Hi, we need a hand-held robotic bone mill for knee and shoulder replacement, about 600 a year. The surgeon holds it and a camera in the room tracks it. Wherever bone has to stay, the tool must stop cutting by itself. The cutter is a 5 mm cylindrical burr at 80,000 rpm. At least 15 mm has to stand out for cutting, and it has to be completely hidden within 0.15 s of the signal. It must hold its depth against 50 N along the burr. Sideways, I want no more than 0.3 mm of give at the tip under a 5 N cut, and no damage from a 25 N knock.

It's held for an hour, so keep it under 900 g with its plug, not counting the cable, and under 340 mm long overall. The front 70 mm has to go through a 20 mm opening in the soft tissue. The surgeon starts it with a finger, and people squeeze hard, so allow for 30 N there. Burrs get changed in theatre without tools. We also need suction at the cut, through the usual 4 mm bore hose.

The camera follows four passive reflective discs, and the six distances between them must differ by at least 3 mm. It may stand on either side of the table, so the discs must turn to face it over at least 150 degrees, with no new calibration. The console exists already and holds the motor drives. It has a 30-contact push-pull socket, size 3, with 48 V at up to 4 A, 24 V at up to 2.2 A, and 5 V for sensors. The cable is 4 m long. Everything that isn't thrown away after the case gets washed and steam sterilised at 134 °C.

## Design

## What the brief comes down to

The worst side load is 25 N at the tip, with the burr fully out. Along the burr the drive must hold 50 N. Hiding at least 15 mm of cutter in 0.15 s needs more than 100 mm/s. Steam means that motors, screw and electronics live in a sealed body, while guard, burr and markers come off the front for washing.

## How to hide a spinning burr

| Choice | Taken | Rejected, and why |
|---|---|---|
| What moves | the burr, inside a fixed guard | A guard that shoots forward pushes on the bone and on the surgeon's hand |
| Spindle motor | rides on the carriage | A fixed motor needs a spline that slides 18 mm at 80,000 rpm. Carrying the 36 g motor costs 0.036 kg × 10 m/s² = 0.4 N |
| Slide drive | screw and motor under the spindle | In line, the train is 226.5 + 18.5 + 14 + 18.5 + 6.5 + 14 + 58 = 356 mm from tip to motor tail, over the limit |
| Marker mount | a collar that turns about the burr's axis | On any other axis, turning the discs moves the computed tip |

The stroke is 18 mm. The burr stands 17 mm out of the guard, or lies 1 mm inside it. Hard stops come 0.5 mm beyond each end.

## The slide

A ground stainless carriage, 11.98 and 15.98 mm across, runs in two bronze bushes with centres 61 mm apart. Pressing closes the bushes by 0.03 and 0.02 mm, so they are reamed to 12.01 and 16.00 mm. Once pressed in, they are honed to their own carriage, for 0.02 mm of play. Two bronze keys in an 11 mm wide channel stop the carriage from turning.

If the guard gives no support, 25 N at the tip puts 25 × 206 / 61 = 84 N on the front bush, or 0.9 MPa over 12 × 8 mm. The screw lies 16 mm off the axis, so 50 N of thrust adds 50 × 16 / 61 = 13 N.

The 5 × 2 ball screw is bought with a preloaded nut, since backlash would be depth error. With 9 N of seal drag and 4 mN m of preload drag, 50 N takes 59 × 2 / (2π × 0.9) + 4 = 25 mN m. The gear motor gives 40. At 6,000 rpm the slide moves at 200 mm/s.

## The spindle and the burr's lock

The motor gives 9.5 mN m at 80,000 rpm, which is 80 W. At the burr's 2.5 mm radius that is 3.8 N sustained. The drive's limit of 20 mN m gives 8 N for short cuts. The bearings of chuck and burr are hybrid handpiece types for 100,000 rpm.

The 3 mm shank runs in four bearings in a 7.5 mm tube and one in the tube's hub. A fork takes the torque from a cross pin, and three 1.5 mm balls hold the burr lengthwise. One knurled nut clamps the tube's hub to the carriage and pushes the locking sleeve over the balls. About four and a half turns back free the burr. With the burr locked and fully out, the tube's front lies 1 mm behind the guard's mouth; freed, it springs 2.2 mm forward and still clears the burr's head by 0.3 mm.

A half-tightened nut would be dangerous, so the nut carries two balls under a spring band. Away from their notches they lift the band by 0.52 mm, and the guard's 15.2 mm bore leaves it only 0.18 mm. A half-tightened nut therefore keeps the guard off.

At 25 N, the shank's 2.2 mm spigot sees 25 × 15.5 / 1.045 = 371 MPa, against a yield above 1,000 MPa for hardened 420. The tube sees at most 77 MPa, against a yield of about 205 MPa.

## Guard, suction and markers

The guard is a 10 mm tube on a cone, held by an unevenly spaced three-pin bayonet with a 30 degree twist. A plastic bush inside it props the burr's tube only when the cut bends it. A 4.5 mm side tube draws chips out through a port 10 to 22 mm behind the mouth.

The marker collar turns on the nose piece. A 50 N wave spring under the guard's skirt presses it flat on the body, so it cannot rock. A sprung ball gives seven settings, 30 degrees apart. The marker distances run from 48 to 117 mm, and the closest two differ by 3.95 mm.

## Making 600 a year

Most pieces are cut from bar, tube or plate. Only the markers, at 2,400 a year for new tools and more as replacements, and the soft strain relief justify moulds.

| Pieces | Material | Process, and what it asks |
|---|---|---|
| Front housing with grip | aluminium 6061-T6 | milled from one block, so no joint to seal between grip and body |
| Rear shell | aluminium 6063-T6 | extruded with one constant section, ends machined |
| Housing cap, connection cap, motor bracket | aluminium 6061-T6 | milled; the bracket's bearing seat and motor pilot in one set-up |
| Trigger | aluminium 6061-T6 | milled |
| Carriage, burr's tube and hub | stainless 316 | turned, running faces ground |
| Guard cone, guard tube, side tube | stainless 316 | turned or bent, welded; fits cut after welding |
| Nose piece, nuts, lug, cable hub | stainless 303 | turned or milled |
| Chuck and burr | stainless 420 | cut soft, hardened, ground |
| Slide bushes, keys | phosphor bronze | turned; the bushes honed once pressed in |
| Marker collar and frame | titanium grade 2 | milled and welded; lighter than steel, stiffer than aluminium |
| Guard bush, tip bush, lead holders | PPSU | turned or milled; stands steam |
| Marker bases and caps | ABS | injection moulded, welded round a reflective film |
| Strain relief | silicone | moulded |

Motors, ball screw, bearings, coupling, seals, magnets, Hall sensors, connectors and plug are bought.

## Wires that move, and a room that stays dry

The spindle motor's lead is a flat ribbon of twelve 0.6 mm wires. It rolls at a radius of 6.6 mm, 11 times its thickness, as the slide moves. The console's leads climb the grip and pass under a plastic duct that keeps them off the screw and nut.

O-rings close the body's outer joints and a lip seal wipes the carriage. The trigger has no hole into this room: a Hall sensor reads its magnet through the closed wall of the grip.

The rear cap is screwed solid onto two tie rods. The shell presses on a gasket, squeezed from 1.5 to 1.2 mm, which takes up its growth in steam.

## Assembly and burr change

1. Press the slide bushes into nose piece and bracket, and hone them to their carriage. Build the chuck, carriage, screw and bracket as one core.
2. Fit the sensor, trigger and cable hub to the grip, then the nose piece.
3. Slide in the duct and the core, and clamp the core's bracket with the tie rods.
4. Fit the board and plug in the leads. Close the shell and cap.
5. Push on the marker collar, lock in the burr, twist on the guard and snap on the markers.

For a burr change the console parks the slide fully out. The guard twists off and the nut turns by hand.

## Check against the brief

| Target | Verdict |
|---|---|
| 600 a year | only the markers and strain relief need moulds; the hours for machining and fitting 12 a week have to be worked out |
| Stops by itself where bone must stay | not shown: the drive hides the burr on the console's signal, but how far it cuts on during the camera's delay and the retraction has to be worked out, and the console's boundary set back by as much |
| 5 mm burr, 80,000 rpm | met by motor and bearing ratings; critical speeds of shank and tube to be worked out, vibration to be tested |
| 15 mm exposed, then hidden | met: 17 mm out, 1 mm inside; the head is 15.5 mm long and its rear 0.3 mm is chamfered, so 15.2 mm cuts, where a 13 mm head would fall 2.3 mm short |
| Hidden in 0.15 s | to be tested: 90 ms at full speed, plus starting and stopping |
| Hold 50 N | met at the drive: 25 of 40 mN m; bearing life to be tested |
| 0.3 mm at 5 N | not shown. At nominal sizes, with no support from the guard, I estimate 0.02 × (206 + 145) / 61 = 0.12 mm of free play in the slide, up to 0.03 mm from the shank's play in its bearings, and 0.087 + 0.046 + 0.027 = 0.16 mm of bending in the burr's tube, its shank and the carriage, up to 0.31 mm together. What the guard's bush takes off has to be worked out; if too little, the fits must be closer or the tube stiffer. Then it is to be measured at the loosest fit. Bushes with 0.04 mm of play would add another 0.12 mm, so they are honed; that may make the slide stiff, which is to be tested |
| 25 N knock | met by the burr's shank and tube; the front shank bearing takes 25 × 43.75 / 21.5 = 51 N, to be tested together with the head's brazed joint |
| Under 900 g | met on the estimate, 780 g with plug |
| Under 340 mm | met: 307 mm, including the markers' overhang |
| Through a 20 mm opening | met: 17.1 mm over guard and hose barb, about 18 with a thin hose |
| 30 N on the trigger | met: the pressed blade rests on the grip, and the 3 mm pin sees about 2 MPa |
| Burr change without tools | guard and nut turn by hand; with wet gloves on 8.7 mm of knurl, to be tested |
| Suction at the cut | hose met: barb for a 4 mm bore; clearing to be tested, since the burr's tip stands 17 mm ahead of the guard's mouth |
| Marker distances, turning | met: 3.95 mm; 180 degrees about the burr's axis. How far the collar's 0.03 mm of play and the body's face shift the computed tip between settings is to be measured |
| Console, 4 m cable | plug and supplies match; at the 4 A peak the board's paired pins carry their full 2 A each, so their heating is to be tested |
| Steam at 134 °C | to be tested; the ABS markers cannot take it, so they snap off and are replaced for each case |

Weak spots that stay open:

- Up to 0.15 mm of the tip's estimated give is free play, in the slide and in the burr's bearings.
- A sustained 5 N cutting force is more than the motor's continuous 3.8 N. The buyer has to say how long such cuts last; steady ones need a stronger motor.
- The slide has no return spring, so hiding the burr in a power failure relies on stored energy in the console, which the buyer has yet to confirm. With the cable torn out the burr stays out and coasts, so the need to stop by itself is missed there. The board in the handpiece must then short the spindle's phases by itself, with switches that close when the console's 5 V fails. Their circuit, their rating for the shorted motor's current and their room on the board have to be worked out; how fast that stops the burr is to be tested.
- With the guard off, only an O-ring holds the marker array. Its grip is to be tested, and the collar needs a catch if the array can drop off.
- The spindle motor sheds about 48 × 1.9 − 80 = 11 W into the body, so the grip's temperature needs a test. The console hides the burr and stops the spindle before the grip is too hot to hold, by the temperature sensor on the board; the test sets the cut-off and must show that the board, well behind the grip, warms soon enough, and long cuts may need pauses.

The model that follows does not have the switches that short the spindle's phases. I will release it for surgery only when they and the console's temperature limit are in.

design.py (build123d, millimetres) builds the pieces and their assembly, and ends with product, the parts list, where each made piece names the folder of its shop programs. Its other words: bodies: what moves as one, the first standing still; joins: how the copies of a body hold; joints: a tree, each at 0 in the pose drawn; holds_by: the pair that keeps a setting, or hand, or load; stops: copies that meet at the end of a range; couples: gears, screws, belts and cables; followers: pushed along until they touch; springs: their two ends; cables: drawn only; order: each copy with the way it comes from, and how far; show: about six seconds of the product at work; stands: false if it is held, hung or bolted down; carries: the load of its use; yearly: how many are made in a year; spec: the ratings, loads, sizes and flows of such a product; drives: what moves each axis; tools: tool points with their payload; unit: two parts of one bought reducer or screw; tolerances: datums, sizes and fits that matter, by piece. Part 1 of 3:

FILE: design.py
"""Handheld bone-milling robot: a burr that spins at 80,000 rpm and is slid in and out of a fixed guard, under a tracked marker array.

Stations are measured along the burr toward the rear, from the front face of the black body; heights from the burr's axis."""

import functools
import math

from build123d import *


# ---------------------------------------------------------------- stations and travels
AXIS_HEIGHT = 148
TIP, MOUTH, CONE_TIP, CONE_BASE, COLLAR_FRONT, SEAM, SHELL_END, REAR = -150, -133, -61, -34, -20, 49, 144, 150
STROKE = 18
OVERTRAVEL = 0.5  # from each end of the working stroke to its hard stop
SWIVEL = 90
TRIGGER_SWING = 4
SCREW_Z, LEAD = -16, 2  # ball screw under the spindle
ROD_Y, ROD_Z = 8.3, -11
RUN, SLIP, CLOSE, PRESS = 0.03, 0.02, 0.01, 0.04  # off a running shaft, off a pilot, off a ground shaft at speed, onto a pressed bush or ring
EDGE = 0.3  # lead-in chamfer
DRILL_POINT, JIG_POINT, FLAT = 140, 118, 180  # carbide, twist and flat-bottom drills
COARSE, FINE_PITCH = {2: 0.4, 2.5: 0.45, 3: 0.5, 4: 0.7}, 0.5

# ---------------------------------------------------------------- body and grip
BODY_WIDTH, BODY_BOTTOM, BODY_CORNER, FRONT_EDGE = 27, -30, 10, 1
REAR_SLANT, REAR_EDGE = 5, 3
SHELL_WALL, SPIGOT_INSET, SPIGOT_LENGTH, SEAT_PLAY = 2, 1.8, 5, 0.05
CORD, GROOVE_WIDTH, GROOVE_DEPTH = 1, 1.5, 0.75  # static O-rings
BULKHEAD, CAVITY_FLOOR = SEAM + SPIGOT_LENGTH, 10.5
UPPER_BORE, WAIST, BUSH_SEAT = 18, 11, 19
TUNNEL_WIDTH, TUNNEL_TOP, TUNNEL_BOTTOM, TUNNEL_FLOOR, TUNNEL_ROOF, TUNNEL_CORNER = 18.6, -11.5, -26.3, 9.5, 7.2, 5.2
ELBOW_D, ELBOW_END = 10, 3  # where the leads turn into the grip, in each lower corner of the tunnel
ELBOWS = [(side * (TUNNEL_WIDTH / 2 - TUNNEL_CORNER), TUNNEL_BOTTOM + TUNNEL_CORNER) for side in (1, -1)]
# The duct walls the leads off from the drive: the nut runs in its trough, and the leads lie under it, in two coves and a groove.
DUCT_TOP, DUCT_WIDTH, DUCT_TROUGH, DUCT_WALL, DUCT_PLAY = -15.5, 17, 12.8, 0.8, 0.05
COVE_Y, COVE_Z, COVE_D, KEEL_GROOVE_Z, KEEL_GROOVE_D = 5.2, -24.1, 5, -25.3, 2
LEADS = dict(phase=(3, (-5.1, -23.7), (-4.3, -22.7)), signal=(3.7, (5, -23.7), (0.55, -24.2)), trigger=(1.4, (0, KEEL_GROOVE_Z), (-2.05, -22.9)))  # d, under the duct, under the motor
TIES_X, TIE_WIDTH, TIE_THICK = (104, 126), 2, 0.3  # they lace the leads to the exposure motor
ROD_THREAD, ROD_THREAD_DEPTH = 3, 8
RAKE, FOOT, GRIP_TOP, LIP_EDGE = 28, (-20, 0, -74), -13, 0.8
GRIP = Plane(FOOT, x_dir=Vector(1, 0, 0).rotate(Axis.Y, RAKE), z_dir=Vector(0, 0, 1).rotate(Axis.Y, RAKE))
GRIP_ROWS = [  # up the grip: front, back, width, fullness
    (0, -10.5, 11.5, 21, 2), (1.5, -13, 14.5, 24.5, 2), (4, -15.3, 16.8, 27.5, 2), (8, -17, 18.8, 30, 2), (15, -18.3, 20.5, 31.6, 2),
    (22, -18.5, 21, 32, 2), (30, -17.8, 21, 31.2, 2), (38, -16.4, 20, 29.2, 2), (44, -15.5, 18.6, 27.6, 2.1), (49, -16.2, 17.4, 26.6, 2.2),
    (53, -18, 16.8, 26.2, 2.3), (57, -20.6, 17.4, 26.2, 2.5), (61, -23.8, 20.4, 26.4, 2.7), (65, -27.4, 25, 26.4, 2.9), (68, -30, 27.5, 26.4, 3),
]
CREASE, CREASE_LEAN = 64, 25  # where the flanks roll in toward the grip
GRIP_BORE = dict(pilot=(4.5, 16), thread=(6.5, 15), run_out=(2.5, 14), way=(45.5, 12))  # M15 x 1
HUB_PITCH = 1
NOTCH_WIDTH, NOTCH_FLOOR, CAP_HOLE = 6.4, 2.2, 2.7
CAP_SPIGOT, CAP_ROOM = 5.7, dict(width=12, top=8, bottom=-25.6, floor=1.4, corner=3.2)
# The cap is screwed solid onto the tie rods, and presses the shell through a gasket with 300 N. In steam the shell outgrows the rods by 0.06 to 0.15, which the gasket takes.
GASKET_THICK, GASKET_GAP, GASKET_INSET = 1.5, 1.2, 0.3  # free, and squeezed until it is flush
CAP_GROOVE = (CAP_SPIGOT + GASKET_GAP) / 2

# ---------------------------------------------------------------- trigger, in the grip's frame
PIVOT_FRONT, PIVOT_UP, PIVOT_D, PIVOT_LENGTH, PIVOT_FLOOR = -12, 40, 3, 12, -5.8  # the pin goes in from the right flank
SLOT_WIDTH, SLOT_CORNER, SLOT_TOP, SLOT_STEP, SLOT_BOTTOM, SLOT_FLOOR, RECESS_FLOOR = 6.4, 2.2, 46, 13, 3.5, -9, -13
TRIGGER_SLOTS = [(RECESS_FLOOR, SLOT_BOTTOM), (SLOT_FLOOR, SLOT_STEP)]
TRIGGER_WIDTH, TRIGGER_TAIL, TRIGGER_BLADE, TRIGGER_EDGE, TRIGGER_PLAY = 6, 4.5, 25.5, 1, 0.1
TRIGGER_FACE = [(-3.8, TRIGGER_TAIL), (-4.7, -1), (-6.7, -10), (-7.6, -19), (-7.5, -TRIGGER_BLADE)]
TRIGGER_SPRING = dict(wire=0.6, outer=4.1, active_coils=4, free_length=8.2, fitted_length=6.7)  # 10 N, which is 4 N at the blade's foot
SPRING_DOWN, SPRING_SEAT, SPRING_SUNK = 10, 4.3, 1.2
SENSOR_DOWN, SENSOR_D, SENSOR_LENGTH, MAGNET_D, MAGNET_LENGTH, MAGNET_FLOOR, GLUE_GAP = 19, 4, 6, 3, 2, -0.9, 0.05
# The sensor lies in the cable way and reads the magnet through 2 mm of closed wall. The cable's hub shuts its carrier in.
SENSOR_FRONT, SENSOR_TOP, CARRIER_PLAY = -4.9, PIVOT_UP - SENSOR_DOWN + SENSOR_LENGTH / 2, 0.1
CARRIER_OUTSIDE, CARRIER_INSIDE = dict(flange=(2.9, 13.8), sleeve=(10.5, GRIP_BORE["way"][1] - CARRIER_PLAY)), dict(bore=(13.4, 7.6))

# ---------------------------------------------------------------- turned pieces: named steps (length, diameter[, end diameter]) from the front
NOSE_X, JOURNAL = -33, 20
NOSE_OUTSIDE = dict(guard_seat=(17.8, JOURNAL - CLOSE), front_journal=(3.7, JOURNAL - RUN), journal_groove=(GROOVE_WIDTH, 18.3), journal=(10, JOURNAL - RUN),
                    pilot=(1.2, 17 - SLIP), groove=(GROOVE_WIDTH, 15.4), land=(1.3, 17 - SLIP), key=(2.2, 16), relief=(1.1, 14.2), thread=(3, 15))  # M15 x 0.5
NOSE_INSIDE = dict(mouth=(20.4, 15.2), ring_groove=(0.5, 15.8), wiper_lead=(0.4, 15.2, 15), wiper_seat=(2.4, 15), bush_lead=(0.3, 15, 14.8), seat=(8, 14.8),
                   neck=(11.3, 12.6))  # wiper and bush each pass freely up to their own seats
NOSE_SEAT = dict(pilot=(4.2, 17), key=(3.3, 16.1), nut_room=(3, 17.75))
NOSE_FLAT, NOSE_FLAT_CORNER = 7.55, 2.2  # clocks the nose in the housing, and with it the guard
NOSE_NUT_OUTSIDE, NOSE_NUT_INSIDE, NOSE_NUT_SLOT = dict(ring=(2.8, 17.5)), dict(thread=(2.8, 15)), (2, 0.8)
KEY_SLOT = (2, 2)  # for a pin spanner: width, depth
# The guard goes on with a push and a twist. Its three pins are unevenly spaced, so it fits one way only; the collar's wave spring holds them in their seats behind a hump.
BAYONET_X, BAYONET_AT, BAYONET_PIN, TWIST = -28.5, (0, 125, -125), (2, 4), 30
BAYONET_ENTRY, BAYONET_FLOOR, BAYONET_RAMP, BAYONET_BACK, BAYONET_CORNER = (3.2, 6.1), 4.2, 1.7, 1.5, 0.8
HUMP, HUMP_FLANK = 0.25, 25
SNOUT, BARREL, SLIDE_PLAY = 12, 16, 0.02  # the honed bushes' bores, and the play that comes off the carriage
# The front bush lies behind the wiper and its ring, the rear one between housing and bracket. Each is drawn as it is reamed: over size by as much as pressing closes its bore, less what honing it to its own carriage then takes out.
FRONT_CLOSURE, REAR_CLOSURE, HONING = 0.03, 0.02, 0.02
FRONT_BUSH_OUTSIDE, FRONT_BUSH_INSIDE = dict(seat=(8, NOSE_INSIDE["seat"][1] + PRESS)), dict(bore=(8, SNOUT + FRONT_CLOSURE - HONING))
WIPER_RING, RING_GAP = (13.4, NOSE_INSIDE["ring_groove"][1], 0.4), 3.5
REAR_BUSH_OUTSIDE, REAR_BUSH_INSIDE = dict(pilot=(4, UPPER_BORE - SLIP), seat=(8, BUSH_SEAT + PRESS)), dict(bore=(12, BARREL + REAR_CLOSURE - HONING))

CARRIAGE_X, LUG_X, MOTOR_D = -42, CAVITY_FLOOR + OVERTRAVEL, 12.7
LUG_THICK, LUG_NECK, KEY_D, KEY_X, KEY_Z, KEY_SUNK = 8, 10.4, 3, 4, -9.2, 2
LUG_INSIDE = dict(thread=(LUG_THICK, 13))  # screwed against the barrel's shoulder, so that no heat comes near the bearing seat
EYE_THICK, EYE_STEP, EYE_HOLE = 3, -10.6, 8.2  # the ball nut finds the screw's line in this eye, and is then clamped
CARRIAGE_OUTSIDE = dict(thread=(5, 11), land=(5, 11 - RUN), lead=(0.8, 11 - RUN, SNOUT - SLIDE_PLAY), snout=(42.2, SNOUT - SLIDE_PLAY),
                        lug_thread=(LUG_THICK - 1.1, LUG_INSIDE["thread"][1]), lug_relief=(1.1, 12.3), barrel=(57, BARREL - SLIDE_PLAY))  # M11 x 0.5 and M13 x 0.5
CARRIAGE_INSIDE = dict(socket=(21, 8), passage=(14.3, 7.6), washer_seat=(0.5, 8.9), spindle_bore=(24.8, 9), seal_seat=(1.4, 10.5), motor_bore=(48, MOTOR_D + 0.05),
                       run_out=(2, 13.5), thread=(6, 14))  # M14 x 0.5; the motor is centred by its pilot in the spindle's bore
KEY_PLAY, KEY_BAND = 0.05, 0.02  # from each key to the waist's wall; plus or minus on its end faces and on its pocket's floor
KEY_OUTSIDE = dict(pad=(KEY_SUNK + (WAIST - LUG_NECK) / 2 - KEY_PLAY, KEY_D))  # one on each flank of the lug
SPINDLE_MOTOR_X, SPINDLE_MOTOR_LENGTH, SPINDLE_PILOT, TANG = 20, 51, 3, 1
RING_OUTSIDE, RING_INSIDE = dict(thread=(4.5, 14)), dict(bore=(4.5, 10.5))
# The spindle motor's lead is a flat ribbon. It is potted in a grip on the carriage and clamped on the board, and rolls between the two at 11 times its thickness.
WIRE_D, RIBBON_WIRES, LOOP_R, RIBBON_SQUEEZE = 0.6, 12, 6.6, 0.1
LEAD_GRIP_OUTSIDE, LEAD_GRIP_SLOT, HOME_MAGNET_Z = dict(plug=(5.5, RING_INSIDE["bore"][1] - GLUE_GAP)), (7.8, 1.6), -2.9

# Tightening the retaining nut draws the attachment home: its last bearing pushes the sleeve's land over three balls, which lock the burr at any speed.
# Slackened by four and a half turns, it lets the spring bring the sleeve's recess over the balls, and the burr slides out.
CHUCK_X, SHANK_D, CHUCK_BALL, BALL_X, BALL_GROOVE, RELEASE = -20, 3, 1.5, -17.5, 0.5, 2.2
DRIVE_PIN_X, DRIVE_PIN_D, DRIVE_PIN_LENGTH = -13.8, 1.5, 7  # drives the burr and keeps the sleeve
CHUCK_OUTSIDE = dict(nose=(14, 5 - CLOSE), journal=(3, 5), barrel=(16, 6), tail=(6.5, 4))
CHUCK_INSIDE = dict(socket=(8.5, SHANK_D + SLIP))
BALL_HOLE, BALL_SEAT, TANG_SLOT = CHUCK_BALL + 0.05, 1.4, (TANG + 0.1, 2.3)
BALL_R = SHANK_D / 2 - BALL_GROOVE + CHUCK_BALL / 2
GROOVE_R, GROOVE_ARC = BALL_R - CLOSE, (CHUCK_BALL + SLIP) / 2  # the shank's groove is ground 0.02 clear of the locked balls
SLEEVE_X, SLEEVE_OUTSIDE = -22, dict(nose=(0.7, 4.2), shell=(11.3, 7.2))
SLEEVE_INSIDE = dict(mouth=(1.5, 3.3), land=(3.8, 5), ramp=(0.9, 5, 6.1), recess=(2, 6.1), guide=(3.8, 5))  # a close fit keeps it in balance
SLEEVE_SLOT = (DRIVE_PIN_X - SLEEVE_X - 0.4, DRIVE_PIN_X - SLEEVE_X + RELEASE, DRIVE_PIN_D + 0.1)  # centres and width
CHUCK_SPRING = dict(wire=0.5, outer=6.05, active_coils=3, free_length=8.5, fitted_length=4)
FRONT_BEARING, REAR_BEARING, SHANK_BEARING, SCREW_BEARING = (5, 9, 3), (4, 9, 4), (3, 6, 2.5), (4, 9, 2.5)  # bore, outside, width
BEARING_FLANGE, RING_EDGE = (10.3, 0.6), 0.12
WAVE_WASHER = (7.6, 8.8, 0.7)  # preloads the front bearing; the cut's thrust goes solidly through the rear one into the motor's pilot

HEAD_OUTSIDE, HEAD_SOCKET = dict(head=(15.5, 5)), (3, 2.25)  # all but the rear chamfer cuts
GASH_LENGTH, GASH_FLOOR, GASH_CORNER, END_RELIEF = 2.5, 0.1, 1.5, 10  # two end teeth cut to the centre, so that the burr can plunge
FLUTE_TOOL, FLUTE_FROM, FLUTE_TO = 3, (-2, 1.1, 0.55), (17.5, -0.05, 1.85)
BEVEL_FOOT, HEEL_Y = 1, 1.7  # 45 degree bevels and a flat leave only a narrow land on each cutting edge, over the head's whole length
BEVELS = dict(edge=((-2, -2.15), (17.5, -2.5)), heel=((17.5, 2), (-2, 2)))
SHANK_X = TIP + HEAD_OUTSIDE["head"][0] - HEAD_SOCKET[0]
FORK, FORK_RAMP, LIFT_ANGLE = (DRIVE_PIN_D + 0.1, 2.5), 1.6, 30  # a ramp at each edge of the fork's floor and the groove's rear flank lift the balls at this angle
FORK_CLEAR = 0.2  # between the fork's floor and the pin: the balls alone place the burr
SHANK_LENGTH, SHANK_GROUND = DRIVE_PIN_X - DRIVE_PIN_D / 2 - FORK_CLEAR + FORK[1] - SHANK_X, SHANK_D - CLOSE
SPIGOT, NECK, POINT = (HEAD_SOCKET[0], HEAD_SOCKET[1] - 0.05), 0.8, 1.1  # the spigot is brazed into the head; the pointed prongs turn the chuck's pin into line
SHANK_OUTSIDE = dict(spigot=SPIGOT, neck=(NECK, SPIGOT[1], SHANK_GROUND), shank=(SHANK_LENGTH - SPIGOT[0] - NECK - POINT, SHANK_GROUND), point=(POINT, SHANK_GROUND, FORK[0] + 0.1))
TIP_BUSH_X = MOUTH + 1  # unlocked, the bush springs forward by RELEASE and still clears the burr's head
SEATED_X, SEATED_D, SEATED_DEPTH = TIP_BUSH_X + 0.4, 1, 0.08  # a ring on the shank, which vanishes in the tip bush when the burr is seated

TUBE_X, TUBE_D = TIP_BUSH_X + 0.5, 7.5
TUBE_OUTSIDE = dict(tube=(88, TUBE_D))
TUBE_INSIDE = dict(mouth=(0.9, 6), barb_groove=(1.1, 6.26), seat=(54.5, 6), spring_seat=(0.5, 5.95), bore=(31, 5))
TIP_BUSH_OUTSIDE, TIP_BUSH_INSIDE = dict(flange=(0.5, 7.3), plug=(1, 6 + PRESS), barb=(1.5, 6.24, 5.9)), dict(bore=(1.4, 3.3), recess=(1.6, 4.6))
TIP_SEAL_WIDTH = 1.2
# One spring preloads the tube's four bearings in series with 3 N: through a spacer between inner rings, one between outer rings, and one between inner rings again.
STACK_OUTSIDE, STACK_INSIDE = dict(shell=(3, SHANK_BEARING[1] - 0.1)), dict(bore=(3, 4.9))
SHANK_SPACER_OUTSIDE, SHANK_SPACER_INSIDE = dict(nose=(0.5, 4), body=(18, 4.8), tail=(0.5, 4)), dict(bore=(19, SHANK_D + SLIP))
STACK_SPRING = dict(wire=0.45, outer=5.8, active_coils=3, free_length=7.5, fitted_length=3.5)
# The hub's long ground spigot takes the cut's bending moment, and a pin in a slot of the carriage keeps it from turning, so neither works on the nut.
ATTACHMENT_X, ATTACHMENT_OUTSIDE = -50, dict(barrel=(6.2, 9), flange=(1.8, 10.2), spigot=(20, CARRIAGE_INSIDE["socket"][1] - CLOSE))
ATTACHMENT_INSIDE = dict(socket=(6.5, TUBE_D - 0.03), bore=(18.5, 3.5), relief=(0.5, 5), seat=(SHANK_BEARING[2], SHANK_BEARING[1] + SLIP))  # the tube is pressed in true, then welded
HUB_PIN, HUB_PIN_X, HUB_PIN_FLOOR, HUB_PIN_SLOT = (2, 3), -39.5, 2.1, (2.05, 3.8)
RETAINER_X, RETAINER_OUTSIDE = -45, dict(knurl=(8.7, 14.6), groove=(2.65, 13.9), rim=(1.65, 14.6))
RETAINER_INSIDE = dict(lip=(1.2, 9.1), run_out=(1.2, 10.5), thread=(4.6, 11), skirt=(6, 11.1))
# The nut locks itself: a spring band presses two balls into a ring of notches, which they reach only when the nut is home. Anywhere else they lift the band by up to 0.5,
# and the band then enters neither the guard nor the nose. Guard and nose, which have one bore, hold it down over the whole stroke, so the nut cannot turn while the guard is on.
LOCK_BALL, LOCK_HOLE, LOCK_SEAT, LOCK_BAND = 2, 2.05, 5.54, (0.45, 2.5, 0.8)  # the band's thickness, width and gap
NOTCHES, NOTCH_D, NOTCH_SEAT = 12, 1.75, 5.2
LOCK_R = CARRIAGE_OUTSIDE["land"][1] / 2 + math.sqrt(LOCK_BALL ** 2 - NOTCH_D ** 2) / 2

COLLAR_D, GUARD_D = 25, 10
CONE_OUTSIDE = dict(taper=(CONE_BASE - CONE_TIP, 12, COLLAR_D), base=(COLLAR_FRONT - CONE_BASE - 0.4, COLLAR_D), skirt=(5, 22.4))  # the skirt lies under the collar
CONE_INSIDE = dict(socket=(9, GUARD_D - SLIP), passage=(5.5, 9.4), chamber=(13.1, NOSE_INSIDE["mouth"][1]), pilot=(18, JOURNAL))
GUARD_OUTSIDE = dict(tube=(81, GUARD_D))
GUARD_INSIDE = dict(mouth=(25, 8.9), lead=(0.15, 8.9, 8.6), land=(1.75, 8.6), barb_groove=(1.1, 8.85), seat=(4, 8.6), bore=(49, 8))  # the seat lies behind port and weld
TICK_FIRST, TICK_PITCH, TICKS, TICK_WIDTH, TICK_DEPTH, LIMIT_MARK, LIMIT_WIDTH = 3, 2.5, 6, 0.7, 0.15, 42, 1.5
PORT_FROM, PORT_TO, PORT_WIDTH = 10, 22, 2.6  # opens the side tube into the guard
# The guard's bush is no guide: it stands clear of the attachment, and props it only when the cut bends it. Its barb keeps it when steam has eased its fit.
GUARD_BUSH_D, GUARD_BUSH_BORE = GUARD_INSIDE["seat"][1] + PRESS, 7.7  # as turned, before it is pressed in
GUARD_BUSH_OUTSIDE, GUARD_BUSH_INSIDE = dict(barb=(1, 8.8, GUARD_BUSH_D), seat=(3.5, GUARD_BUSH_D), lead=(0.5, GUARD_BUSH_D, 8.4)), dict(bore=(4.4, GUARD_BUSH_BORE), lead=(0.6, GUARD_BUSH_BORE, 8))
SIDE_D, SIDE_WALL, SIDE_Z, SIDE_END, SIDE_KNEE, SIDE_ANGLE, SIDE_BEND, SIDE_REACH = 4.5, 0.75, -9.4, -88.5, -98, 12, 20, 29
BARB_OUTSIDE = dict(socket=(3, 5.4), neck=(1.5, 4.4), first=(3, 5.2, 4.4), rest=(1.5, 4.4), second=(3, 5.2, 4.4), gap=(1, 4.4), third=(3, 5.2, 4.3))
BARB_INSIDE = dict(socket=(2, SIDE_D + 0.05), bore=(14, SIDE_D - 2 * SIDE_WALL))  # for a hose of 4 mm bore

SCREW_X, SCREW_D = 11, 5  # the ball track and the balls are inside the bought unit
SCREW_OUTSIDE = dict(track=(32.5, SCREW_D), journal=(6, 4), thread=(3.5, 4), stub=(4.5, 3 - SLIP))
FLAT_DEPTH = 0.3  # for the coupling's set screws
NUT_PITCH, NUT_OUTSIDE, NUT_INSIDE = 0.75, dict(thread=(5.5, 8), body=(8.5, 10)), dict(bore=(13.7, SCREW_D + 0.1), recess=(0.3, 6.5))  # M8 x 0.75
RING_NUT_OUTSIDE, RING_NUT_INSIDE = dict(ring=(2.4, LUG_NECK)), dict(thread=(2.4, NUT_OUTSIDE["thread"][1]))
SPACER_OUTSIDE, SPACER_INSIDE = dict(shell=(1.5, 5.3)), dict(bore=(1.5, 4.05))  # between the screw's inner rings; lapped on fitting to leave no end play
COUPLING_X, COUPLING_OUTSIDE, COUPLING_INSIDE, COUPLING_SCREWS = 53.3, dict(shell=(14, 8)), dict(bore=(14, 3)), (1.7, 12.3)
COUPLING_SLITS, COUPLING_SLIT_PITCH, COUPLING_SLIT, COUPLING_WEB = 6, 0.9, 0.4, 0.8
DRIVE_MOTOR_X, DRIVE_MOTOR_LENGTH, DRIVE_SHAFT = 74, 58, (11, 3)
DRIVE_NOSE = dict(pilot=(2.5, 10.5 - SLIP), thread=(3.5, 11))  # M11 x 0.5
BRACKET_INSET, BRACKET_BOTTOM, BRACKET_EAR, EAR_ROOM, ROD_HOLE, ACCESS_D = 2.3, -21, 5, 5.4, 3.2, 3
TONGUE, TONGUE_TOP, TONGUE_CORNER, TONGUE_BOSS, TONGUE_BLEND = 9.9, -10, 1, 12.6, 3.2
BRACKET_BOSS, BOSS_BLEND = 13, 5.2
BRACKET_BUSH = dict(seat=(8, BUSH_SEAT), passage=(12, 17))
BRACKET_BORE = dict(seat=(5.3, SCREW_BEARING[1]), chamber=(20.1, 10.5), thread=(4.5, DRIVE_NOSE["thread"][1]))  # the chamber centres the motor
ROD_X, ROD_D, ROD_FLATS = 47, 4.5, (62, 6, 4)  # spanner flats: from, length, across
ROD_OUTSIDE, CAP_SCREW, CAP_SCREW_LENGTH, CAP_SCREW_DEPTH = dict(thread=(9, ROD_THREAD), shank=(3, ROD_THREAD), rod=(77.3, ROD_D)), 2.5, 16, 7

HUB_UP, HUB_D, HUB_SCREW_UP, HUB_SCREW = -17, 18, -4, (3, 4)
HUB_OUTSIDE = dict(barb=(3, 11, 13), neck=(6, 11.5), flange=(8, HUB_D), pilot=(1.2, 16 - SLIP), groove=(GROOVE_WIDTH, 14.4), land=(1.3, 16 - SLIP), relief=(2, 13.5), thread=(4.5, 15))
HUB_INSIDE = dict(jacket=(8.2, 7.4), gland=(1.3, 8.6), socket=(18, 10))  # an O-ring in the gland seals on the jacket
CABLE_D = 7
FERRULE_OUTSIDE = dict(foot=(1.5, 10 - RUN), waist=(4, 9.2), pilot=(2, 10 - RUN), groove=(GROOVE_WIDTH, 8.4), land=(9, 10 - RUN))
FERRULE_INSIDE = dict(jacket=(10.5, CABLE_D + 0.3), cup=(7.5, 8.6))  # the jacket's end, its braid and its aramid cord are potted in the cup, whose floor takes the pull
RELIEF_OUTSIDE = dict(tail=(4, 10, 11.5), groove_1=(1.5, 9.5), rib_1=(3, 12, 13.3), groove_2=(1.5, 11), rib_2=(3, 13.8, 15), groove_3=(1.5, 12.5),
                      shoulder=(5.5, 15.6, HUB_D), collar=(8, HUB_D))
RELIEF_INSIDE = dict(jacket=(19, CABLE_D), barb=(3, 11, 13), neck=(6, 11.4))

# ---------------------------------------------------------------- marker array
PAD_Z, STEM_WIDTH = 12.5, 10
# The guard's skirt bears on a wave spring in the collar, which presses the collar flat on the body's front face, so that it cannot rock.
# With the guard off, only the journal's O-ring holds the array, and it is pulled off by hand: journal, dimples, plunger and track then lie open to the brush.
COLLAR_INSIDE = dict(socket=(3.8, CONE_OUTSIDE["skirt"][1] + 0.2), spring_groove=(1.6, 23.4), bore=(14.6, JOURNAL))
COLLAR_SPRING = (20.2, 23.2, 0.8)
TENON_X, TENON_SIZE, PAD_SETBACK = -8, (12, 4.5, 1), 0.2  # locates the frame on the collar
FRAME_BOTTOM, FRAME_TOP, RAMP_FROM, RAMP_TO, FRAME_EDGE = 14.5, 19.5, (COLLAR_FRONT, 14.2), (1, 19.5), 0.5
FORK_X, TIP_R, BAR_X = 52, 4.5, 137
MARKERS = [(33, 0), (81, 0), (145, 33), (141, -30)]  # no two of their six distances are within 3.5 of each other, so the camera tells them apart
WINDOW_APEX, WINDOW_INSET, WINDOW_BACK, WINDOW_CORNER = 92, (8, 9), 129.5, 2.2
DIVOT_X, DIVOT_Z, DIVOT_D, DIVOT_HOLE = 6.5, 16.8, 3.6, 1.5
DIVOT = dict(cone=((DIVOT_D - DIVOT_HOLE) / 2, DIVOT_D, DIVOT_HOLE), bore=(1, DIVOT_HOLE))
DETENT_R, DETENT_STEP, DIMPLE_D, DIMPLE_ANGLE = 11.25, 30, 1.5, 120
PLUNGER_D, PLUNGER_LENGTH, PLUNGER_SUNK, DETENT_BALL = 3, 7, 0.1, 2  # its ball and spring are captive
STOP_R, STOP_WIDTH, STOP_HEIGHT, STOP_ARC, TRACK_WIDTH, TRACK_DEPTH = 11.15, 1.4, 1.2, 8, 1.6, 1.4
TRACK_ARC = SWIVEL + STOP_ARC - math.degrees((TRACK_WIDTH - STOP_WIDTH) / 2 / STOP_R)
POST_OUTSIDE = dict(thread=(4, 3), relief=(1.1, 2.3), foot=(3, 4.36), taper=(4.75, 4.36, 3.4), ramp=(0.6, 3.4, 4), catch=(0.2, 4), lead=(0.45, 4, 3.4))
POST_SEAT, POST_SLOT = dict(thread=(FRAME_TOP - FRAME_BOTTOM, POST_OUTSIDE["thread"][1])), (0.6, 0.7)
MARKER_UNDERSIDE = [(1.75, 8), (2.2, 3), (2.25, 0), (4.1, 0), (4.2, 2.1), (10.7, 4.5)]  # radius, height
MARKER_RIM = [(10.62, 9.7), (10.35, 10.1), (9.3, 10.1), (9.25, 5.4)]  # it centres the film and the cap
MARKER_RIB = [(8, 4.85), (7.9, 9.2), (6.95, 9.2), (6.85, 4.3)]  # the cap's seat clamps the film on it
MARKER_FINGERS = [(3.9, 3), (3.12, 3), (2.67, 8)]  # they bend 0.25 over the post's head and stay bent 0.07
# The cap is drawn as it stands on the base's energy director. The weld melts that down by WELD_SINK, until the cap's seat clamps the film on the rib
WELD_R, DIRECTOR, WELD_SINK = 9.85, (0.5, 0.35), 0.25  # the director's width and height
SLIT_ROOT, SLIT_WIDTH, MARKER_FILLET = 3.2, 1, 0.45
LENS_OUTSIDE = [(6.8, 9.7), (6.85, 10.5), (10.4, 11.5), (11.4, 11.5), (11.9, 11), (12.3, 4.5)]
LENS_INSIDE = [(10.72, 4.5), (10.63, 10.2), (9.3, 10.2), (8.8, 9.7)]
LENS_NOTCH, FILM_D, FILM_THICK, FILM_Z = (3.5, 3), 18.4, 0.5, MARKER_RIB[1][1]

# ---------------------------------------------------------------- junction board and its carrier
TRAY_X, TRAY_RAILS, TRAY_END, TRAY_WIDTH, TRAY_GAP = 96.5, 132.5, SHELL_END - CAP_SPIGOT, 22.6, 10.4  # clamped between the rods' ends and the cap
TRAY_BOTTOM, DECK_BOTTOM, DECK_TOP, DECK_END, BOSS_D = -14.2, -8.6, -7, 135, 4.6
TRAY_SOCKET, TRAY_CORNER = (3.8, ROD_D + 0.1), 2.2  # for the rods' ends
BOARD_X, BOARD_Z, BOARD_SIZE, BOARD_CORNER = 115.5, -5, (39, 20, 1), 1.5
DECK_WINDOW_X, DECK_WINDOW = 117, (25.5, 18.6)  # under the connectors' solder tails, which keep 1 mm from any metal
CLAMP_X, CLAMP_Y, CLAMP_SIZE, CLAMP_SCREW = -14.5, 7, (4.5, 19, 2), (2, 6)  # from the board's middle
BOARD_HOLES, BOARD_SCREW = [(16.8, 0), (CLAMP_X, CLAMP_Y), (CLAMP_X, -CLAMP_Y)], (2, 4)
# All connectors but the trigger's stand along the board's sides and leave its middle to the ribbon.
SOCKETS = {"Console": (2, -7, 17), "Exposure": (7.5, 7, 8), "Trigger": (10, 0, 3), "Spindle": (-5, 7, 6)}  # x, y, pins in each of two rows
SOCKET_PITCH, SOCKET_ENDS, SOCKET_WIDTH, SOCKET_HEIGHT, PLUG_HEIGHT = 1.25, 3.9, 4.9, 4.8, 2.5  # Harwin Gecko G125
PLUG_X, PLUG_D = 28, 18  # push-pull plug, size 3; the 4 m cable is drawn short


# ---------------------------------------------------------------- sketches and tools shared by the pieces
def length_of(steps):
    return sum(step[0] for step in steps.values())


def span(steps, name):
    """Where the named step begins and ends."""
    start = length_of(dict(list(steps.items())[:list(steps).index(name)]))
    return start, start + steps[name][0]


def corners(steps):
    """The (station, radius) corners of a row of steps."""
    points = [p for name, step in steps.items() for p in zip(span(steps, name), (step[1] / 2, step[-1] / 2))]
    return [p for p, before in zip(points, [None, *points]) if before is None or math.dist(p, before) > 1e-6]


def lead_in(points, side, near, far):
    """The corners with a chamfer at each end; side is 1 on a shaft and -1 in a bore."""
    (x0, r0), (x1, r1) = points[0], points[-1]
    front = [(x0, r0 - side * near), (x0 + near, r0)] if near and points[1][1] == r0 and points[1][0] - x0 > 1.5 * near else [points[0]]
    rear = [(x1 - far, r1), (x1, r1 - side * far)] if far and points[-2][1] == r1 and x1 - points[-2][0] > 1.5 * far else [points[-1]]
    return front + points[1:-1] + rear


def edge_of(outside, inside):
    """The chamfer that the thinner end wall has room for."""
    if not inside:
        return EDGE
    wall = min(corners(outside)[k][1] - corners(inside)[k][1] for k in (0, -1))
    return EDGE if wall > 1.1 else 0.15 if wall > 0.65 else 0


def half_section(outside, inside=None, edge=None):
    """The half section of a round piece along X."""
    edge = edge_of(outside, inside) if edge is None else edge
    bore = lead_in(corners(inside), -1, edge, edge) if inside else [(0, 0), (length_of(outside), 0)]
    return Face(Wire.make_polygon(lead_in(corners(outside), 1, edge, edge) + bore[::-1]))


def hole(at, along, steps, point=DRILL_POINT, mouth=0.0, far=0.0):
    """A stepped hole from its mouth inward, to the drill's point or a flat floor; mouth and far are the chamfers at its ends."""
    wall = lead_in(corners(steps), -1, mouth, far)
    tip = wall[-1][0] + wall[-1][1] / math.tan(math.radians(point / 2))
    solid = Solid.revolve(Face(Wire.make_polygon([(0, 0, 0), *((r, 0, z) for z, r in wall), (0, 0, tip)])), 360, Axis.Z)
    return solid.moved(Plane(at, z_dir=along).location)


def plain(at, along, d, depth):
    return hole(at, along, dict(bore=(depth, d)), point=FLAT)


def through(at, along, steps):
    return hole(at, along, steps, point=FLAT, mouth=EDGE, far=EDGE)


def tapped(d, depth):
    """The steps of a blind tapped hole."""
    return dict(thread=(depth, d), run_out=(4 * COARSE[d], d - COARSE[d]))


def nearest(section, *points):
    return [section.vertices().sort_by_distance((*point, 0))[0] for point in points]


def body_section(x, inset=0.0):
    """The body's outline at station x: round about the burr above, two corners below."""
    half, corner, bottom = BODY_WIDTH / 2 - inset, BODY_CORNER - inset, BODY_BOTTOM + inset
    with BuildSketch(Plane.YZ.offset(x)) as outline:
        with BuildLine():
            FilletPolyline((half, 0), (half, bottom), (-half, bottom), (-half, 0), radius=corner)
            ThreePointArc((-half, 0), (0, half), (half, 0))
        make_face()
    return outline.sketch


def seal_groove(x):
    """The O-ring groove round a spigot, centred on station x."""
    start = x - GROOVE_WIDTH / 2
    ring = body_section(start, SPIGOT_INSET - 0.5) - body_section(start, SPIGOT_INSET + GROOVE_DEPTH)
    return Solid.extrude(ring.face(), (GROOVE_WIDTH, 0, 0))


def grip_section(up, front, back, width, fullness):
    turns = [math.radians(15 * k) for k in range(24)]
    full = lambda v: math.copysign(abs(v) ** (2 / fullness), v) if abs(v) > 1e-9 else 0
    points = [((front + back) / 2 + (back - front) / 2 * full(math.cos(t)), width / 2 * full(math.sin(t)), up) for t in turns]
    return GRIP * Face(Wire([Edge.make_spline(points, periodic=True)]))


def turned(outside, inside=None, edge=None):
    with BuildPart() as piece:
        revolve(half_section(outside, inside, edge), Axis.X)
    return piece.part


def slotted(outside, inside, x, width, depth):
    """A round piece with a slot across its end at station x."""
    with BuildPart() as piece:
        revolve(half_section(outside, inside), Axis.X)
        with Locations((x, 0, 0)):
            Box(2 * depth, 30, width, mode=Mode.SUBTRACT)
    return piece.part


# ---------------------------------------------------------------- housing
@functools.cache
def housing_skin():
    """Body and grip as one solid, before any hole."""
    with BuildPart() as grip:
        loft([grip_section(*row) for row in GRIP_ROWS])
        split(bisect_by=Plane.XY.offset(GRIP_TOP), keep=Keep.BOTTOM)
        fillet(grip.faces().filter_by(Plane.XY).sort_by(Axis.Z)[-1].edges(), LIP_EDGE)
    with BuildPart() as skin:
        extrude(body_section(0), SEAM, dir=(1, 0, 0))
        fillet(skin.faces().sort_by(Axis.X)[0].edges(), FRONT_EDGE)
        for side in (1, -1):
            lean = Vector(0, side, 0) - GRIP.z_dir * math.tan(math.radians(CREASE_LEAN))
            split(bisect_by=Plane(in_grip(0, side * BODY_WIDTH / 2, CREASE), z_dir=lean), keep=Keep.BOTTOM)
        split(bisect_by=GRIP.offset(CREASE - 7), keep=Keep.TOP)
        add(grip.part)
        extrude(body_section(SEAM, SPIGOT_INSET), SPIGOT_LENGTH, dir=(1, 0, 0))
    return skin.part


def in_grip(front, y, up):
    return GRIP.from_local_coords((front, y, up))


def tunnel_outline(x):
    with BuildSketch(Plane.YZ.offset(x)) as outline:
        with Locations((0, TUNNEL_TOP)):
            Rectangle(TUNNEL_WIDTH, TUNNEL_TOP - TUNNEL_BOTTOM, align=(Align.CENTER, Align.MAX))
        fillet(outline.vertices().group_by(Axis.Y)[-1], TUNNEL_ROOF)
        fillet(outline.vertices().group_by(Axis.Y)[0], TUNNEL_CORNER)
    return outline.sketch


def cavity_outline():
    with BuildSketch(Plane.YZ.offset(CAVITY_FLOOR)) as outline:
        Circle(UPPER_BORE / 2)
        Rectangle(WAIST, -SCREW_Z, align=(Align.CENTER, Align.MAX))
    return outline.sketch + tunnel_outline(CAVITY_FLOOR)


def arc_slot(x, half_angle, width):
    """A slot over the top of the nose, on the circle of the array's stop."""
    with BuildSketch(Plane.YZ.offset(x)) as outline:
        with BuildLine(mode=Mode.PRIVATE) as arc:
            CenterArc((0, 0), STOP_R, 90 - half_angle, 2 * half_angle)
        SlotArc(arc.line.edge(), width)
    return outline.sketch


def slot_outline(floor, bottom):
    with BuildSketch(Plane(in_grip(floor, 0, bottom), x_dir=GRIP.z_dir, z_dir=-GRIP.x_dir)) as outline:
        RectangleRounded(SLOT_TOP - bottom, SLOT_WIDTH, SLOT_CORNER, align=(Align.MIN, Align.CENTER))
    return outline.sketch


def key_outline():
    """The D-shaped hole that clocks the nose."""
    with BuildSketch(Plane.YZ.offset(span(NOSE_SEAT, "key")[0])) as outline:
        Circle(NOSE_SEAT["key"][1] / 2)
        with Locations((0, NOSE_FLAT + RUN)):
            Rectangle(JOURNAL, JOURNAL, align=(Align.CENTER, Align.MIN), mode=Mode.SUBTRACT)
        fillet(outline.vertices().group_by(Axis.Y)[-1], NOSE_FLAT_CORNER)
    return outline.sketch


def make_front_housing():
    forward = (-1, 0, 0)
    with BuildPart() as housing:
        add(housing_skin())
        add(seal_groove(SEAM + SPIGOT_LENGTH / 2), mode=Mode.SUBTRACT)
        # room for the carriage, its lug and the leads
        extrude(cavity_outline(), BULKHEAD - CAVITY_FLOOR, dir=(1, 0, 0), mode=Mode.SUBTRACT)
        chamfer(housing.faces().sort_by(Axis.X)[-1].edges(), EDGE)
        extrude(tunnel_outline(CAVITY_FLOOR), CAVITY_FLOOR - TUNNEL_FLOOR, dir=forward, mode=Mode.SUBTRACT)
        for y, z in ELBOWS:
            add(plain((TUNNEL_FLOOR, y, z), forward, ELBOW_D, TUNNEL_FLOOR - ELBOW_END), mode=Mode.SUBTRACT)
        add([hole((BULKHEAD, y, ROD_Z), forward, tapped(ROD_THREAD, ROD_THREAD_DEPTH)) for y in (ROD_Y, -ROD_Y)], mode=Mode.SUBTRACT)
        # front face: nose seat, detent hole and the track of the array's stop
        add(hole((0, 0, 0), (1, 0, 0), dict(pilot=NOSE_SEAT["pilot"]), point=FLAT, mouth=EDGE), mode=Mode.SUBTRACT)
        extrude(key_outline(), NOSE_SEAT["key"][0], dir=(1, 0, 0), mode=Mode.SUBTRACT)
        add(hole((CAVITY_FLOOR, 0, 0), forward, dict(nut_room=NOSE_SEAT["nut_room"]), point=FLAT), mode=Mode.SUBTRACT)
        add(plain((0, 0, -DETENT_R), (1, 0, 0), PLUNGER_D + GLUE_GAP, PLUNGER_SUNK + PLUNGER_LENGTH), mode=Mode.SUBTRACT)
        extrude(arc_slot(0, TRACK_ARC, TRACK_WIDTH), TRACK_DEPTH, dir=(1, 0, 0), mode=Mode.SUBTRACT)
        # grip: cable way, trigger slot, pivot, spring seat, and the sensor's bed in the wall of the cable way
        add(hole(FOOT, GRIP.z_dir, GRIP_BORE, mouth=EDGE), mode=Mode.SUBTRACT)
        for floor, bottom in TRIGGER_SLOTS:
            extrude(slot_outline(floor, bottom), 12, dir=-GRIP.x_dir, mode=Mode.SUBTRACT)
        add(plain(in_grip(PIVOT_FRONT, BODY_WIDTH / 2, PIVOT_UP), (0, -1, 0), PIVOT_D, BODY_WIDTH / 2 - PIVOT_FLOOR), mode=Mode.SUBTRACT)
        add(plain(in_grip(SLOT_FLOOR, 0, PIVOT_UP - SPRING_DOWN), GRIP.x_dir, SPRING_SEAT, SPRING_SUNK), mode=Mode.SUBTRACT)
        add(plain(in_grip(SENSOR_FRONT, 0, 0), GRIP.z_dir, SENSOR_D + GLUE_GAP, SENSOR_TOP + CARRIER_PLAY), mode=Mode.SUBTRACT)
    return housing.part


SHELL_LENGTH, SHELL_SEAT = SHELL_END - GASKET_GAP - SEAM, SPIGOT_LENGTH + 0.2


def make_rear_shell():
    with BuildPart() as shell:
        extrude(body_section(0) - body_section(0, SHELL_WALL), SHELL_LENGTH, dir=(1, 0, 0))
        for x, way in ((0, 1), (SHELL_LENGTH, -1)):  # seats for the O-rings
            extrude(body_section(x, SPIGOT_INSET - SEAT_PLAY), SHELL_SEAT, dir=(way, 0, 0), mode=Mode.SUBTRACT)
            rim = shell.faces().sort_by(Axis.X)[min(way, 0)]
            chamfer(rim.inner_wires()[0].edges(), EDGE)
    return shell.part


def gasket_outline():
    return Plane.YZ.to_local_coords(body_section(0, GASKET_INSET) - body_section(0, SPIGOT_INSET))


def make_shell_gasket():
    with BuildPart() as gasket:
        extrude(gasket_outline(), GASKET_THICK, dir=(0, 0, 1))
    return gasket.part


@functools.cache
def cap_skin():
    with BuildPart() as skin:
        extrude(body_section(0), 2 * (REAR - SHELL_END), dir=(1, 0, 0))
        split(bisect_by=Plane((REAR - SHELL_END, 0, 0), z_dir=Vector(1, 0, 0).rotate(Axis.Y, REAR_SLANT)), keep=Keep.BOTTOM)
        fillet(skin.faces().sort_by(Axis.X)[-1].edges(), REAR_EDGE)
    return skin.part


def cap_room_outline():
    """The leads turn here."""
    with BuildSketch(Plane.YZ.offset(-CAP_SPIGOT)) as outline:
        with Locations((0, CAP_ROOM["top"])):
            RectangleRounded(CAP_ROOM["width"], CAP_ROOM["top"] - CAP_ROOM["bottom"], CAP_ROOM["corner"], align=(Align.CENTER, Align.MAX))
    return outline.sketch


def make_housing_cap():
    with BuildPart() as cap:
        add(cap_skin())
        extrude(body_section(0, SPIGOT_INSET), CAP_SPIGOT, dir=(-1, 0, 0))
        add(seal_groove(-CAP_GROOVE), mode=Mode.SUBTRACT)
        chamfer(cap.faces().sort_by(Axis.X)[0].edges(), EDGE)
        extrude(cap_room_outline(), CAP_SPIGOT + CAP_ROOM["floor"], dir=(1, 0, 0), mode=Mode.SUBTRACT)
        with BuildSketch(Plane.YZ.offset(NOTCH_FLOOR)):
            with Locations((2 * ROD_Y, ROD_Z), (-2 * ROD_Y, ROD_Z)):
                SlotCenterToCenter(2 * ROD_Y, NOTCH_WIDTH)
        extrude(amount=REAR - SHELL_END, mode=Mode.SUBTRACT)
        add([plain((NOTCH_FLOOR, y, ROD_Z), (-1, 0, 0), CAP_HOLE, NOTCH_FLOOR + CAP_SPIGOT) for y in (ROD_Y, -ROD_Y)], mode=Mode.SUBTRACT)
    return cap.part

def make_tie_rod():
    with BuildPart() as rod:
        revolve(half_section(ROD_OUTSIDE), Axis.X)
        add(hole((length_of(ROD_OUTSIDE), 0, 0), (-1, 0, 0), tapped(CAP_SCREW, CAP_SCREW_DEPTH), mouth=0.15), mode=Mode.SUBTRACT)
        start, length, across = ROD_FLATS
        with Locations((start + length / 2, 0, across / 2 + 1), (start + length / 2, 0, -across / 2 - 1)):
            Box(length, ROD_D, 2, mode=Mode.SUBTRACT)
    return rod.part


def deck_window():
    with BuildSketch(Plane.XY.offset(DECK_BOTTOM)) as outline:
        with Locations((DECK_WINDOW_X - TRAY_END, 0)):
            RectangleRounded(*DECK_WINDOW, TRAY_CORNER)
    return outline.sketch


def make_connection_cap():
    """The inner cap on the tie rods, whose deck carries the board. Its origin lies on the burr's axis at its rear face."""
    rails = TRAY_END - TRAY_RAILS
    with BuildPart() as tray:
        with BuildSketch(Plane.XY.offset(DECK_BOTTOM)):
            Rectangle(TRAY_END - TRAY_X, TRAY_WIDTH, align=(Align.MAX, Align.CENTER))
        extrude(amount=DECK_TOP - DECK_BOTTOM)
        extrude(deck_window(), DECK_TOP - DECK_BOTTOM, mode=Mode.SUBTRACT)
        with BuildSketch(Plane.XY.offset(TRAY_BOTTOM)):
            Rectangle(rails, TRAY_WIDTH, align=(Align.MAX, Align.CENTER))
        extrude(amount=DECK_BOTTOM - TRAY_BOTTOM)
        with BuildSketch(Plane.XY.offset(TRAY_BOTTOM)):  # the leads climb between the rails
            RectangleRounded(2 * (TRAY_END - DECK_END), TRAY_GAP, TRAY_CORNER)
        extrude(amount=DECK_TOP - TRAY_BOTTOM, mode=Mode.SUBTRACT)
        with BuildSketch(Plane.XY.offset(TRAY_BOTTOM)):
            Rectangle(2 * rails, TRAY_GAP)
        extrude(amount=DECK_BOTTOM - TRAY_BOTTOM, mode=Mode.SUBTRACT)
        with BuildSketch(Plane.XY.offset(DECK_TOP)):
            with Locations([(BOARD_X + x - TRAY_END, y) for x, y in BOARD_HOLES]):
                Circle(BOSS_D / 2)
        extrude(amount=BOARD_Z - DECK_TOP)
        add([plain((BOARD_X + x - TRAY_END, y, BOARD_Z), (0, 0, -1), BOARD_SCREW[0], BOARD_Z - DECK_BOTTOM) for x, y in BOARD_HOLES], mode=Mode.SUBTRACT)
        add([hole((-rails, y, ROD_Z), (1, 0, 0), dict(socket=TRAY_SOCKET, bore=(rails - TRAY_SOCKET[0], CAP_HOLE)), point=FLAT) for y in (ROD_Y, -ROD_Y)], mode=Mode.SUBTRACT)
    return tray.part


def bayonet_outline():
    """The way of a guard's pin: in from the front, up a ramp, over the hump, and down its flank against the end wall."""
    pin, r, flank = BAYONET_X - NOSE_X, BAYONET_PIN[0] / 2 + SLIP, math.radians(HUMP_FLANK)
    touch, (near, far) = Vector(pin - r * math.cos(flank), r * math.sin(flank)), BAYONET_ENTRY
    hump = pin - r + HUMP
    bends = [(touch.X - (touch.Y + r) * math.tan(flank), -r), (pin + BAYONET_BACK, -r), (pin + BAYONET_BACK, far)]
    with BuildSketch(Plane.XY.offset(BAYONET_FLOOR)) as outline:
        Polygon(*bends, (-2, far), (-2, near), (pin - BAYONET_RAMP, near), (hump, touch.Y + (hump - touch.X) / math.tan(flank)), align=None)
        fillet(nearest(outline, *bends), BAYONET_CORNER)
    return outline.sketch


def make_nose_piece():
    with BuildPart() as slot:
        extrude(bayonet_outline(), JOURNAL / 2, dir=(0, 0, 1))
    with BuildPart() as nose:
        revolve(half_section(NOSE_OUTSIDE, NOSE_INSIDE, EDGE), Axis.X)
        add([slot.part.rotate(Axis.X, angle) for angle in BAYONET_AT], mode=Mode.SUBTRACT)
        with Locations((span(NOSE_OUTSIDE, "key")[0], 0, NOSE_FLAT)):
            Box(NOSE_OUTSIDE["key"][0], JOURNAL, 2, align=(Align.MIN, Align.CENTER, Align.MIN), mode=Mode.SUBTRACT)
    return nose.part


def make_nose_nut():
    return slotted(NOSE_NUT_OUTSIDE, NOSE_NUT_INSIDE, length_of(NOSE_NUT_OUTSIDE), *NOSE_NUT_SLOT)


def make_front_bush():
    return turned(FRONT_BUSH_OUTSIDE, FRONT_BUSH_INSIDE)


def make_rear_bush():
    return turned(REAR_BUSH_OUTSIDE, REAR_BUSH_INSIDE)


# ---------------------------------------------------------------- exposure drive
def bracket_outline():
    """The leads pass underneath, on either side of the screw's boss."""
    with BuildSketch(Plane.YZ) as outline:
        add(Plane.YZ.to_local_coords(body_section(0, BRACKET_INSET)))
        split(bisect_by=Plane((0, BRACKET_BOTTOM, 0), z_dir=(0, 1, 0)))
        with Locations((0, SCREW_Z)):
            Circle(BRACKET_BOSS / 2)
        fillet(nearest(outline, (BRACKET_BOSS / 3, BRACKET_BOTTOM), (-BRACKET_BOSS / 3, BRACKET_BOTTOM)), BOSS_BLEND)
    return outline.sketch


def tongue_outline():
    """It clocks the bracket in the housing's waist, and carries the screw's bearings."""
    with BuildSketch(Plane.YZ) as outline:
        with Locations((0, TONGUE_TOP)):
            RectangleRounded(WAIST - 2 * SLIP, TONGUE_TOP - SCREW_Z, TONGUE_CORNER, align=(Align.CENTER, Align.MAX))
        with Locations((0, SCREW_Z)):
            Circle(TONGUE_BOSS / 2)
        with Locations((0, TONGUE_TOP)):
            Rectangle(WAIST, 1, align=(Align.CENTER, Align.MIN), mode=Mode.SUBTRACT)
        fillet(outline.vertices().filter_by_position(Axis.Y, SCREW_Z + 1, SCREW_Z + TONGUE_BOSS / 3), TONGUE_BLEND)
    return outline.sketch


def make_motor_bracket():
    """Its origin lies on the burr's axis, in the face that bears on the housing."""
    thick = DRIVE_MOTOR_X - BULKHEAD
    with BuildPart() as bracket:
        extrude(bracket_outline(), thick, dir=(1, 0, 0))
        extrude(tongue_outline(), TONGUE, dir=(-1, 0, 0))
        with BuildSketch(Plane.YZ.offset(BRACKET_EAR)):
            with Locations((2 * ROD_Y, ROD_Z), (-2 * ROD_Y, ROD_Z)):
                SlotCenterToCenter(2 * ROD_Y, EAR_ROOM)
        extrude(amount=thick - BRACKET_EAR, mode=Mode.SUBTRACT)
        add([plain((0, y, ROD_Z), (1, 0, 0), ROD_HOLE, BRACKET_EAR) for y in (ROD_Y, -ROD_Y)], mode=Mode.SUBTRACT)
        add(through((0, 0, 0), (1, 0, 0), BRACKET_BUSH), mode=Mode.SUBTRACT)
        add(through((-TONGUE, 0, SCREW_Z), (1, 0, 0), BRACKET_BORE), mode=Mode.SUBTRACT)
        add([plain((COUPLING_X + x - BULKHEAD, 0, SCREW_Z), (0, 0, -1), ACCESS_D, BRACKET_BOSS) for x in COUPLING_SCREWS], mode=Mode.SUBTRACT)
    return bracket.part


DUCT_LENGTH, DUCT_BOTTOM = BULKHEAD - TUNNEL_FLOOR - 2 * DUCT_PLAY, TUNNEL_BOTTOM + DUCT_PLAY


def make_lead_duct():
    """Its keel stands on the tunnel's floor and its top edges lie under the roof. Its origin lies on the burr's axis, in its closed front."""
    with BuildPart() as duct:
        with BuildSketch(Plane.YZ):
            with Locations((0, DUCT_TOP)):
                Rectangle(DUCT_WIDTH, DUCT_TOP - DUCT_BOTTOM, align=(Align.CENTER, Align.MAX))
            for side in (1, -1):
                with Locations((side * (COVE_Y + COVE_D / 2), COVE_Z - COVE_D / 2)):
                    RectangleRounded(2 * COVE_D, 2 * COVE_D, COVE_D / 2, mode=Mode.SUBTRACT)
            SlotCenterPoint((0, DUCT_BOTTOM), (0, KEEL_GROOVE_Z), KEEL_GROOVE_D, mode=Mode.SUBTRACT)
        extrude(amount=DUCT_LENGTH)
        add(hole((DUCT_LENGTH, 0, SCREW_Z), (-1, 0, 0), dict(trough=(DUCT_LENGTH - DUCT_WALL, DUCT_TROUGH)), point=FLAT, mouth=EDGE), mode=Mode.SUBTRACT)
    return duct.part


def make_lead_screw():
    with BuildPart() as screw:
        revolve(half_section(SCREW_OUTSIDE), Axis.X)
        length, d = SCREW_OUTSIDE["stub"]
        with Locations((length_of(SCREW_OUTSIDE), 0, FLAT_DEPTH - d / 2)):
            Box(2 * (length - 0.5), d, 1, align=(Align.CENTER, Align.CENTER, Align.MAX), mode=Mode.SUBTRACT)
    return screw.part


def make_lead_nut():
    return turned(NUT_OUTSIDE, NUT_INSIDE)


def make_ring_nut():
    return slotted(RING_NUT_OUTSIDE, RING_NUT_INSIDE, 0, *NOSE_NUT_SLOT)


def make_screw_spacer():
    return turned(SPACER_OUTSIDE, SPACER_INSIDE)


LOCK_X = RETAINER_X + sum(span(RETAINER_OUTSIDE, "groove")) / 2
NOTCH_WAYS = [Vector(0, 0, 1).rotate(Axis.X, 360 / NOTCHES * k) for k in range(NOTCHES)]
LOCK_WAYS = NOTCH_WAYS[::NOTCHES // 2]


def make_carriage():
    with BuildPart() as carriage:
        revolve(half_section(CARRIAGE_OUTSIDE, CARRIAGE_INSIDE), Axis.X)
        add([hole(Vector(LOCK_X - CARRIAGE_X, 0, 0) + out * SNOUT / 2, -out, dict(bore=(SNOUT / 2 - NOTCH_SEAT, NOTCH_D)), JIG_POINT) for out in NOTCH_WAYS], mode=Mode.SUBTRACT)
        Box(HUB_PIN_SLOT[1], HUB_PIN_SLOT[0], SNOUT, align=(Align.MIN, Align.CENTER, Align.MIN), mode=Mode.SUBTRACT)
    return carriage.part


def lug_outline():
    """A ring on the carriage, and an eye for the ball nut."""
    with BuildSketch(Plane.YZ) as outline:
        Circle((BARREL - RUN) / 2)
        SlotCenterPoint((0, SCREW_Z / 2), (0, SCREW_Z), LUG_NECK)
        fillet(outline.vertices().filter_by_position(Axis.Y, SCREW_Z / 2, 0, (False, False)), 3.5)
    return outline.sketch


def make_carriage_lug():
    step = (LUG_THICK - EYE_THICK) / 2
    with BuildPart() as lug:
        extrude(lug_outline(), LUG_THICK, dir=(1, 0, 0))
        with Locations((0, 0, EYE_STEP), (LUG_THICK - step, 0, EYE_STEP)):  # room for the ring nut and for the ball nut's body
            Box(step, BARREL, BARREL, align=(Align.MIN, Align.CENTER, Align.MAX), mode=Mode.SUBTRACT)
        add(through((0, 0, 0), (1, 0, 0), LUG_INSIDE), mode=Mode.SUBTRACT)
        add(hole((step + EYE_THICK, 0, SCREW_Z), (-1, 0, 0), dict(bore=(EYE_THICK, EYE_HOLE)), point=FLAT, mouth=EDGE), mode=Mode.SUBTRACT)
        add([plain((KEY_X, side * LUG_NECK / 2, KEY_Z), (0, -side, 0), KEY_D + GLUE_GAP, KEY_SUNK) for side in (1, -1)], mode=Mode.SUBTRACT)
    return lug.part


def make_guide_key():
    return turned(KEY_OUTSIDE)


def make_motor_ring():
    return slotted(RING_OUTSIDE, RING_INSIDE, length_of(RING_OUTSIDE), *KEY_SLOT)


def ribbon_slot():
    with BuildSketch(Plane.YZ) as outline:
        SlotOverall(*LEAD_GRIP_SLOT)
    return outline.sketch


def make_lead_grip():
    """It holds the ribbon's moving end, and the magnet by which the board sees that the burr is home."""
    length = length_of(LEAD_GRIP_OUTSIDE)
    with BuildPart() as grip:
        revolve(half_section(LEAD_GRIP_OUTSIDE), Axis.X)
        extrude(ribbon_slot(), length, dir=(1, 0, 0), mode=Mode.SUBTRACT)
        add(plain((length, 0, HOME_MAGNET_Z), (-1, 0, 0), MAGNET_D + GLUE_GAP, MAGNET_LENGTH), mode=Mode.SUBTRACT)
    return grip.part


CLAMP_CHANNEL = (RIBBON_WIRES * WIRE_D + 0.2, WIRE_D - RIBBON_SQUEEZE)


def make_lead_clamp():
    with BuildPart() as clamp:
        Box(*CLAMP_SIZE, align=(Align.CENTER, Align.CENTER, Align.MIN))
        Box(CLAMP_SIZE[0], *CLAMP_CHANNEL, align=(Align.CENTER, Align.CENTER, Align.MIN), mode=Mode.SUBTRACT)
        with Locations((0, CLAMP_Y, CLAMP_SIZE[2]), (0, -CLAMP_Y, CLAMP_SIZE[2])):
            Hole(CLAMP_SCREW[0] / 2 + 0.1)
    return clamp.part
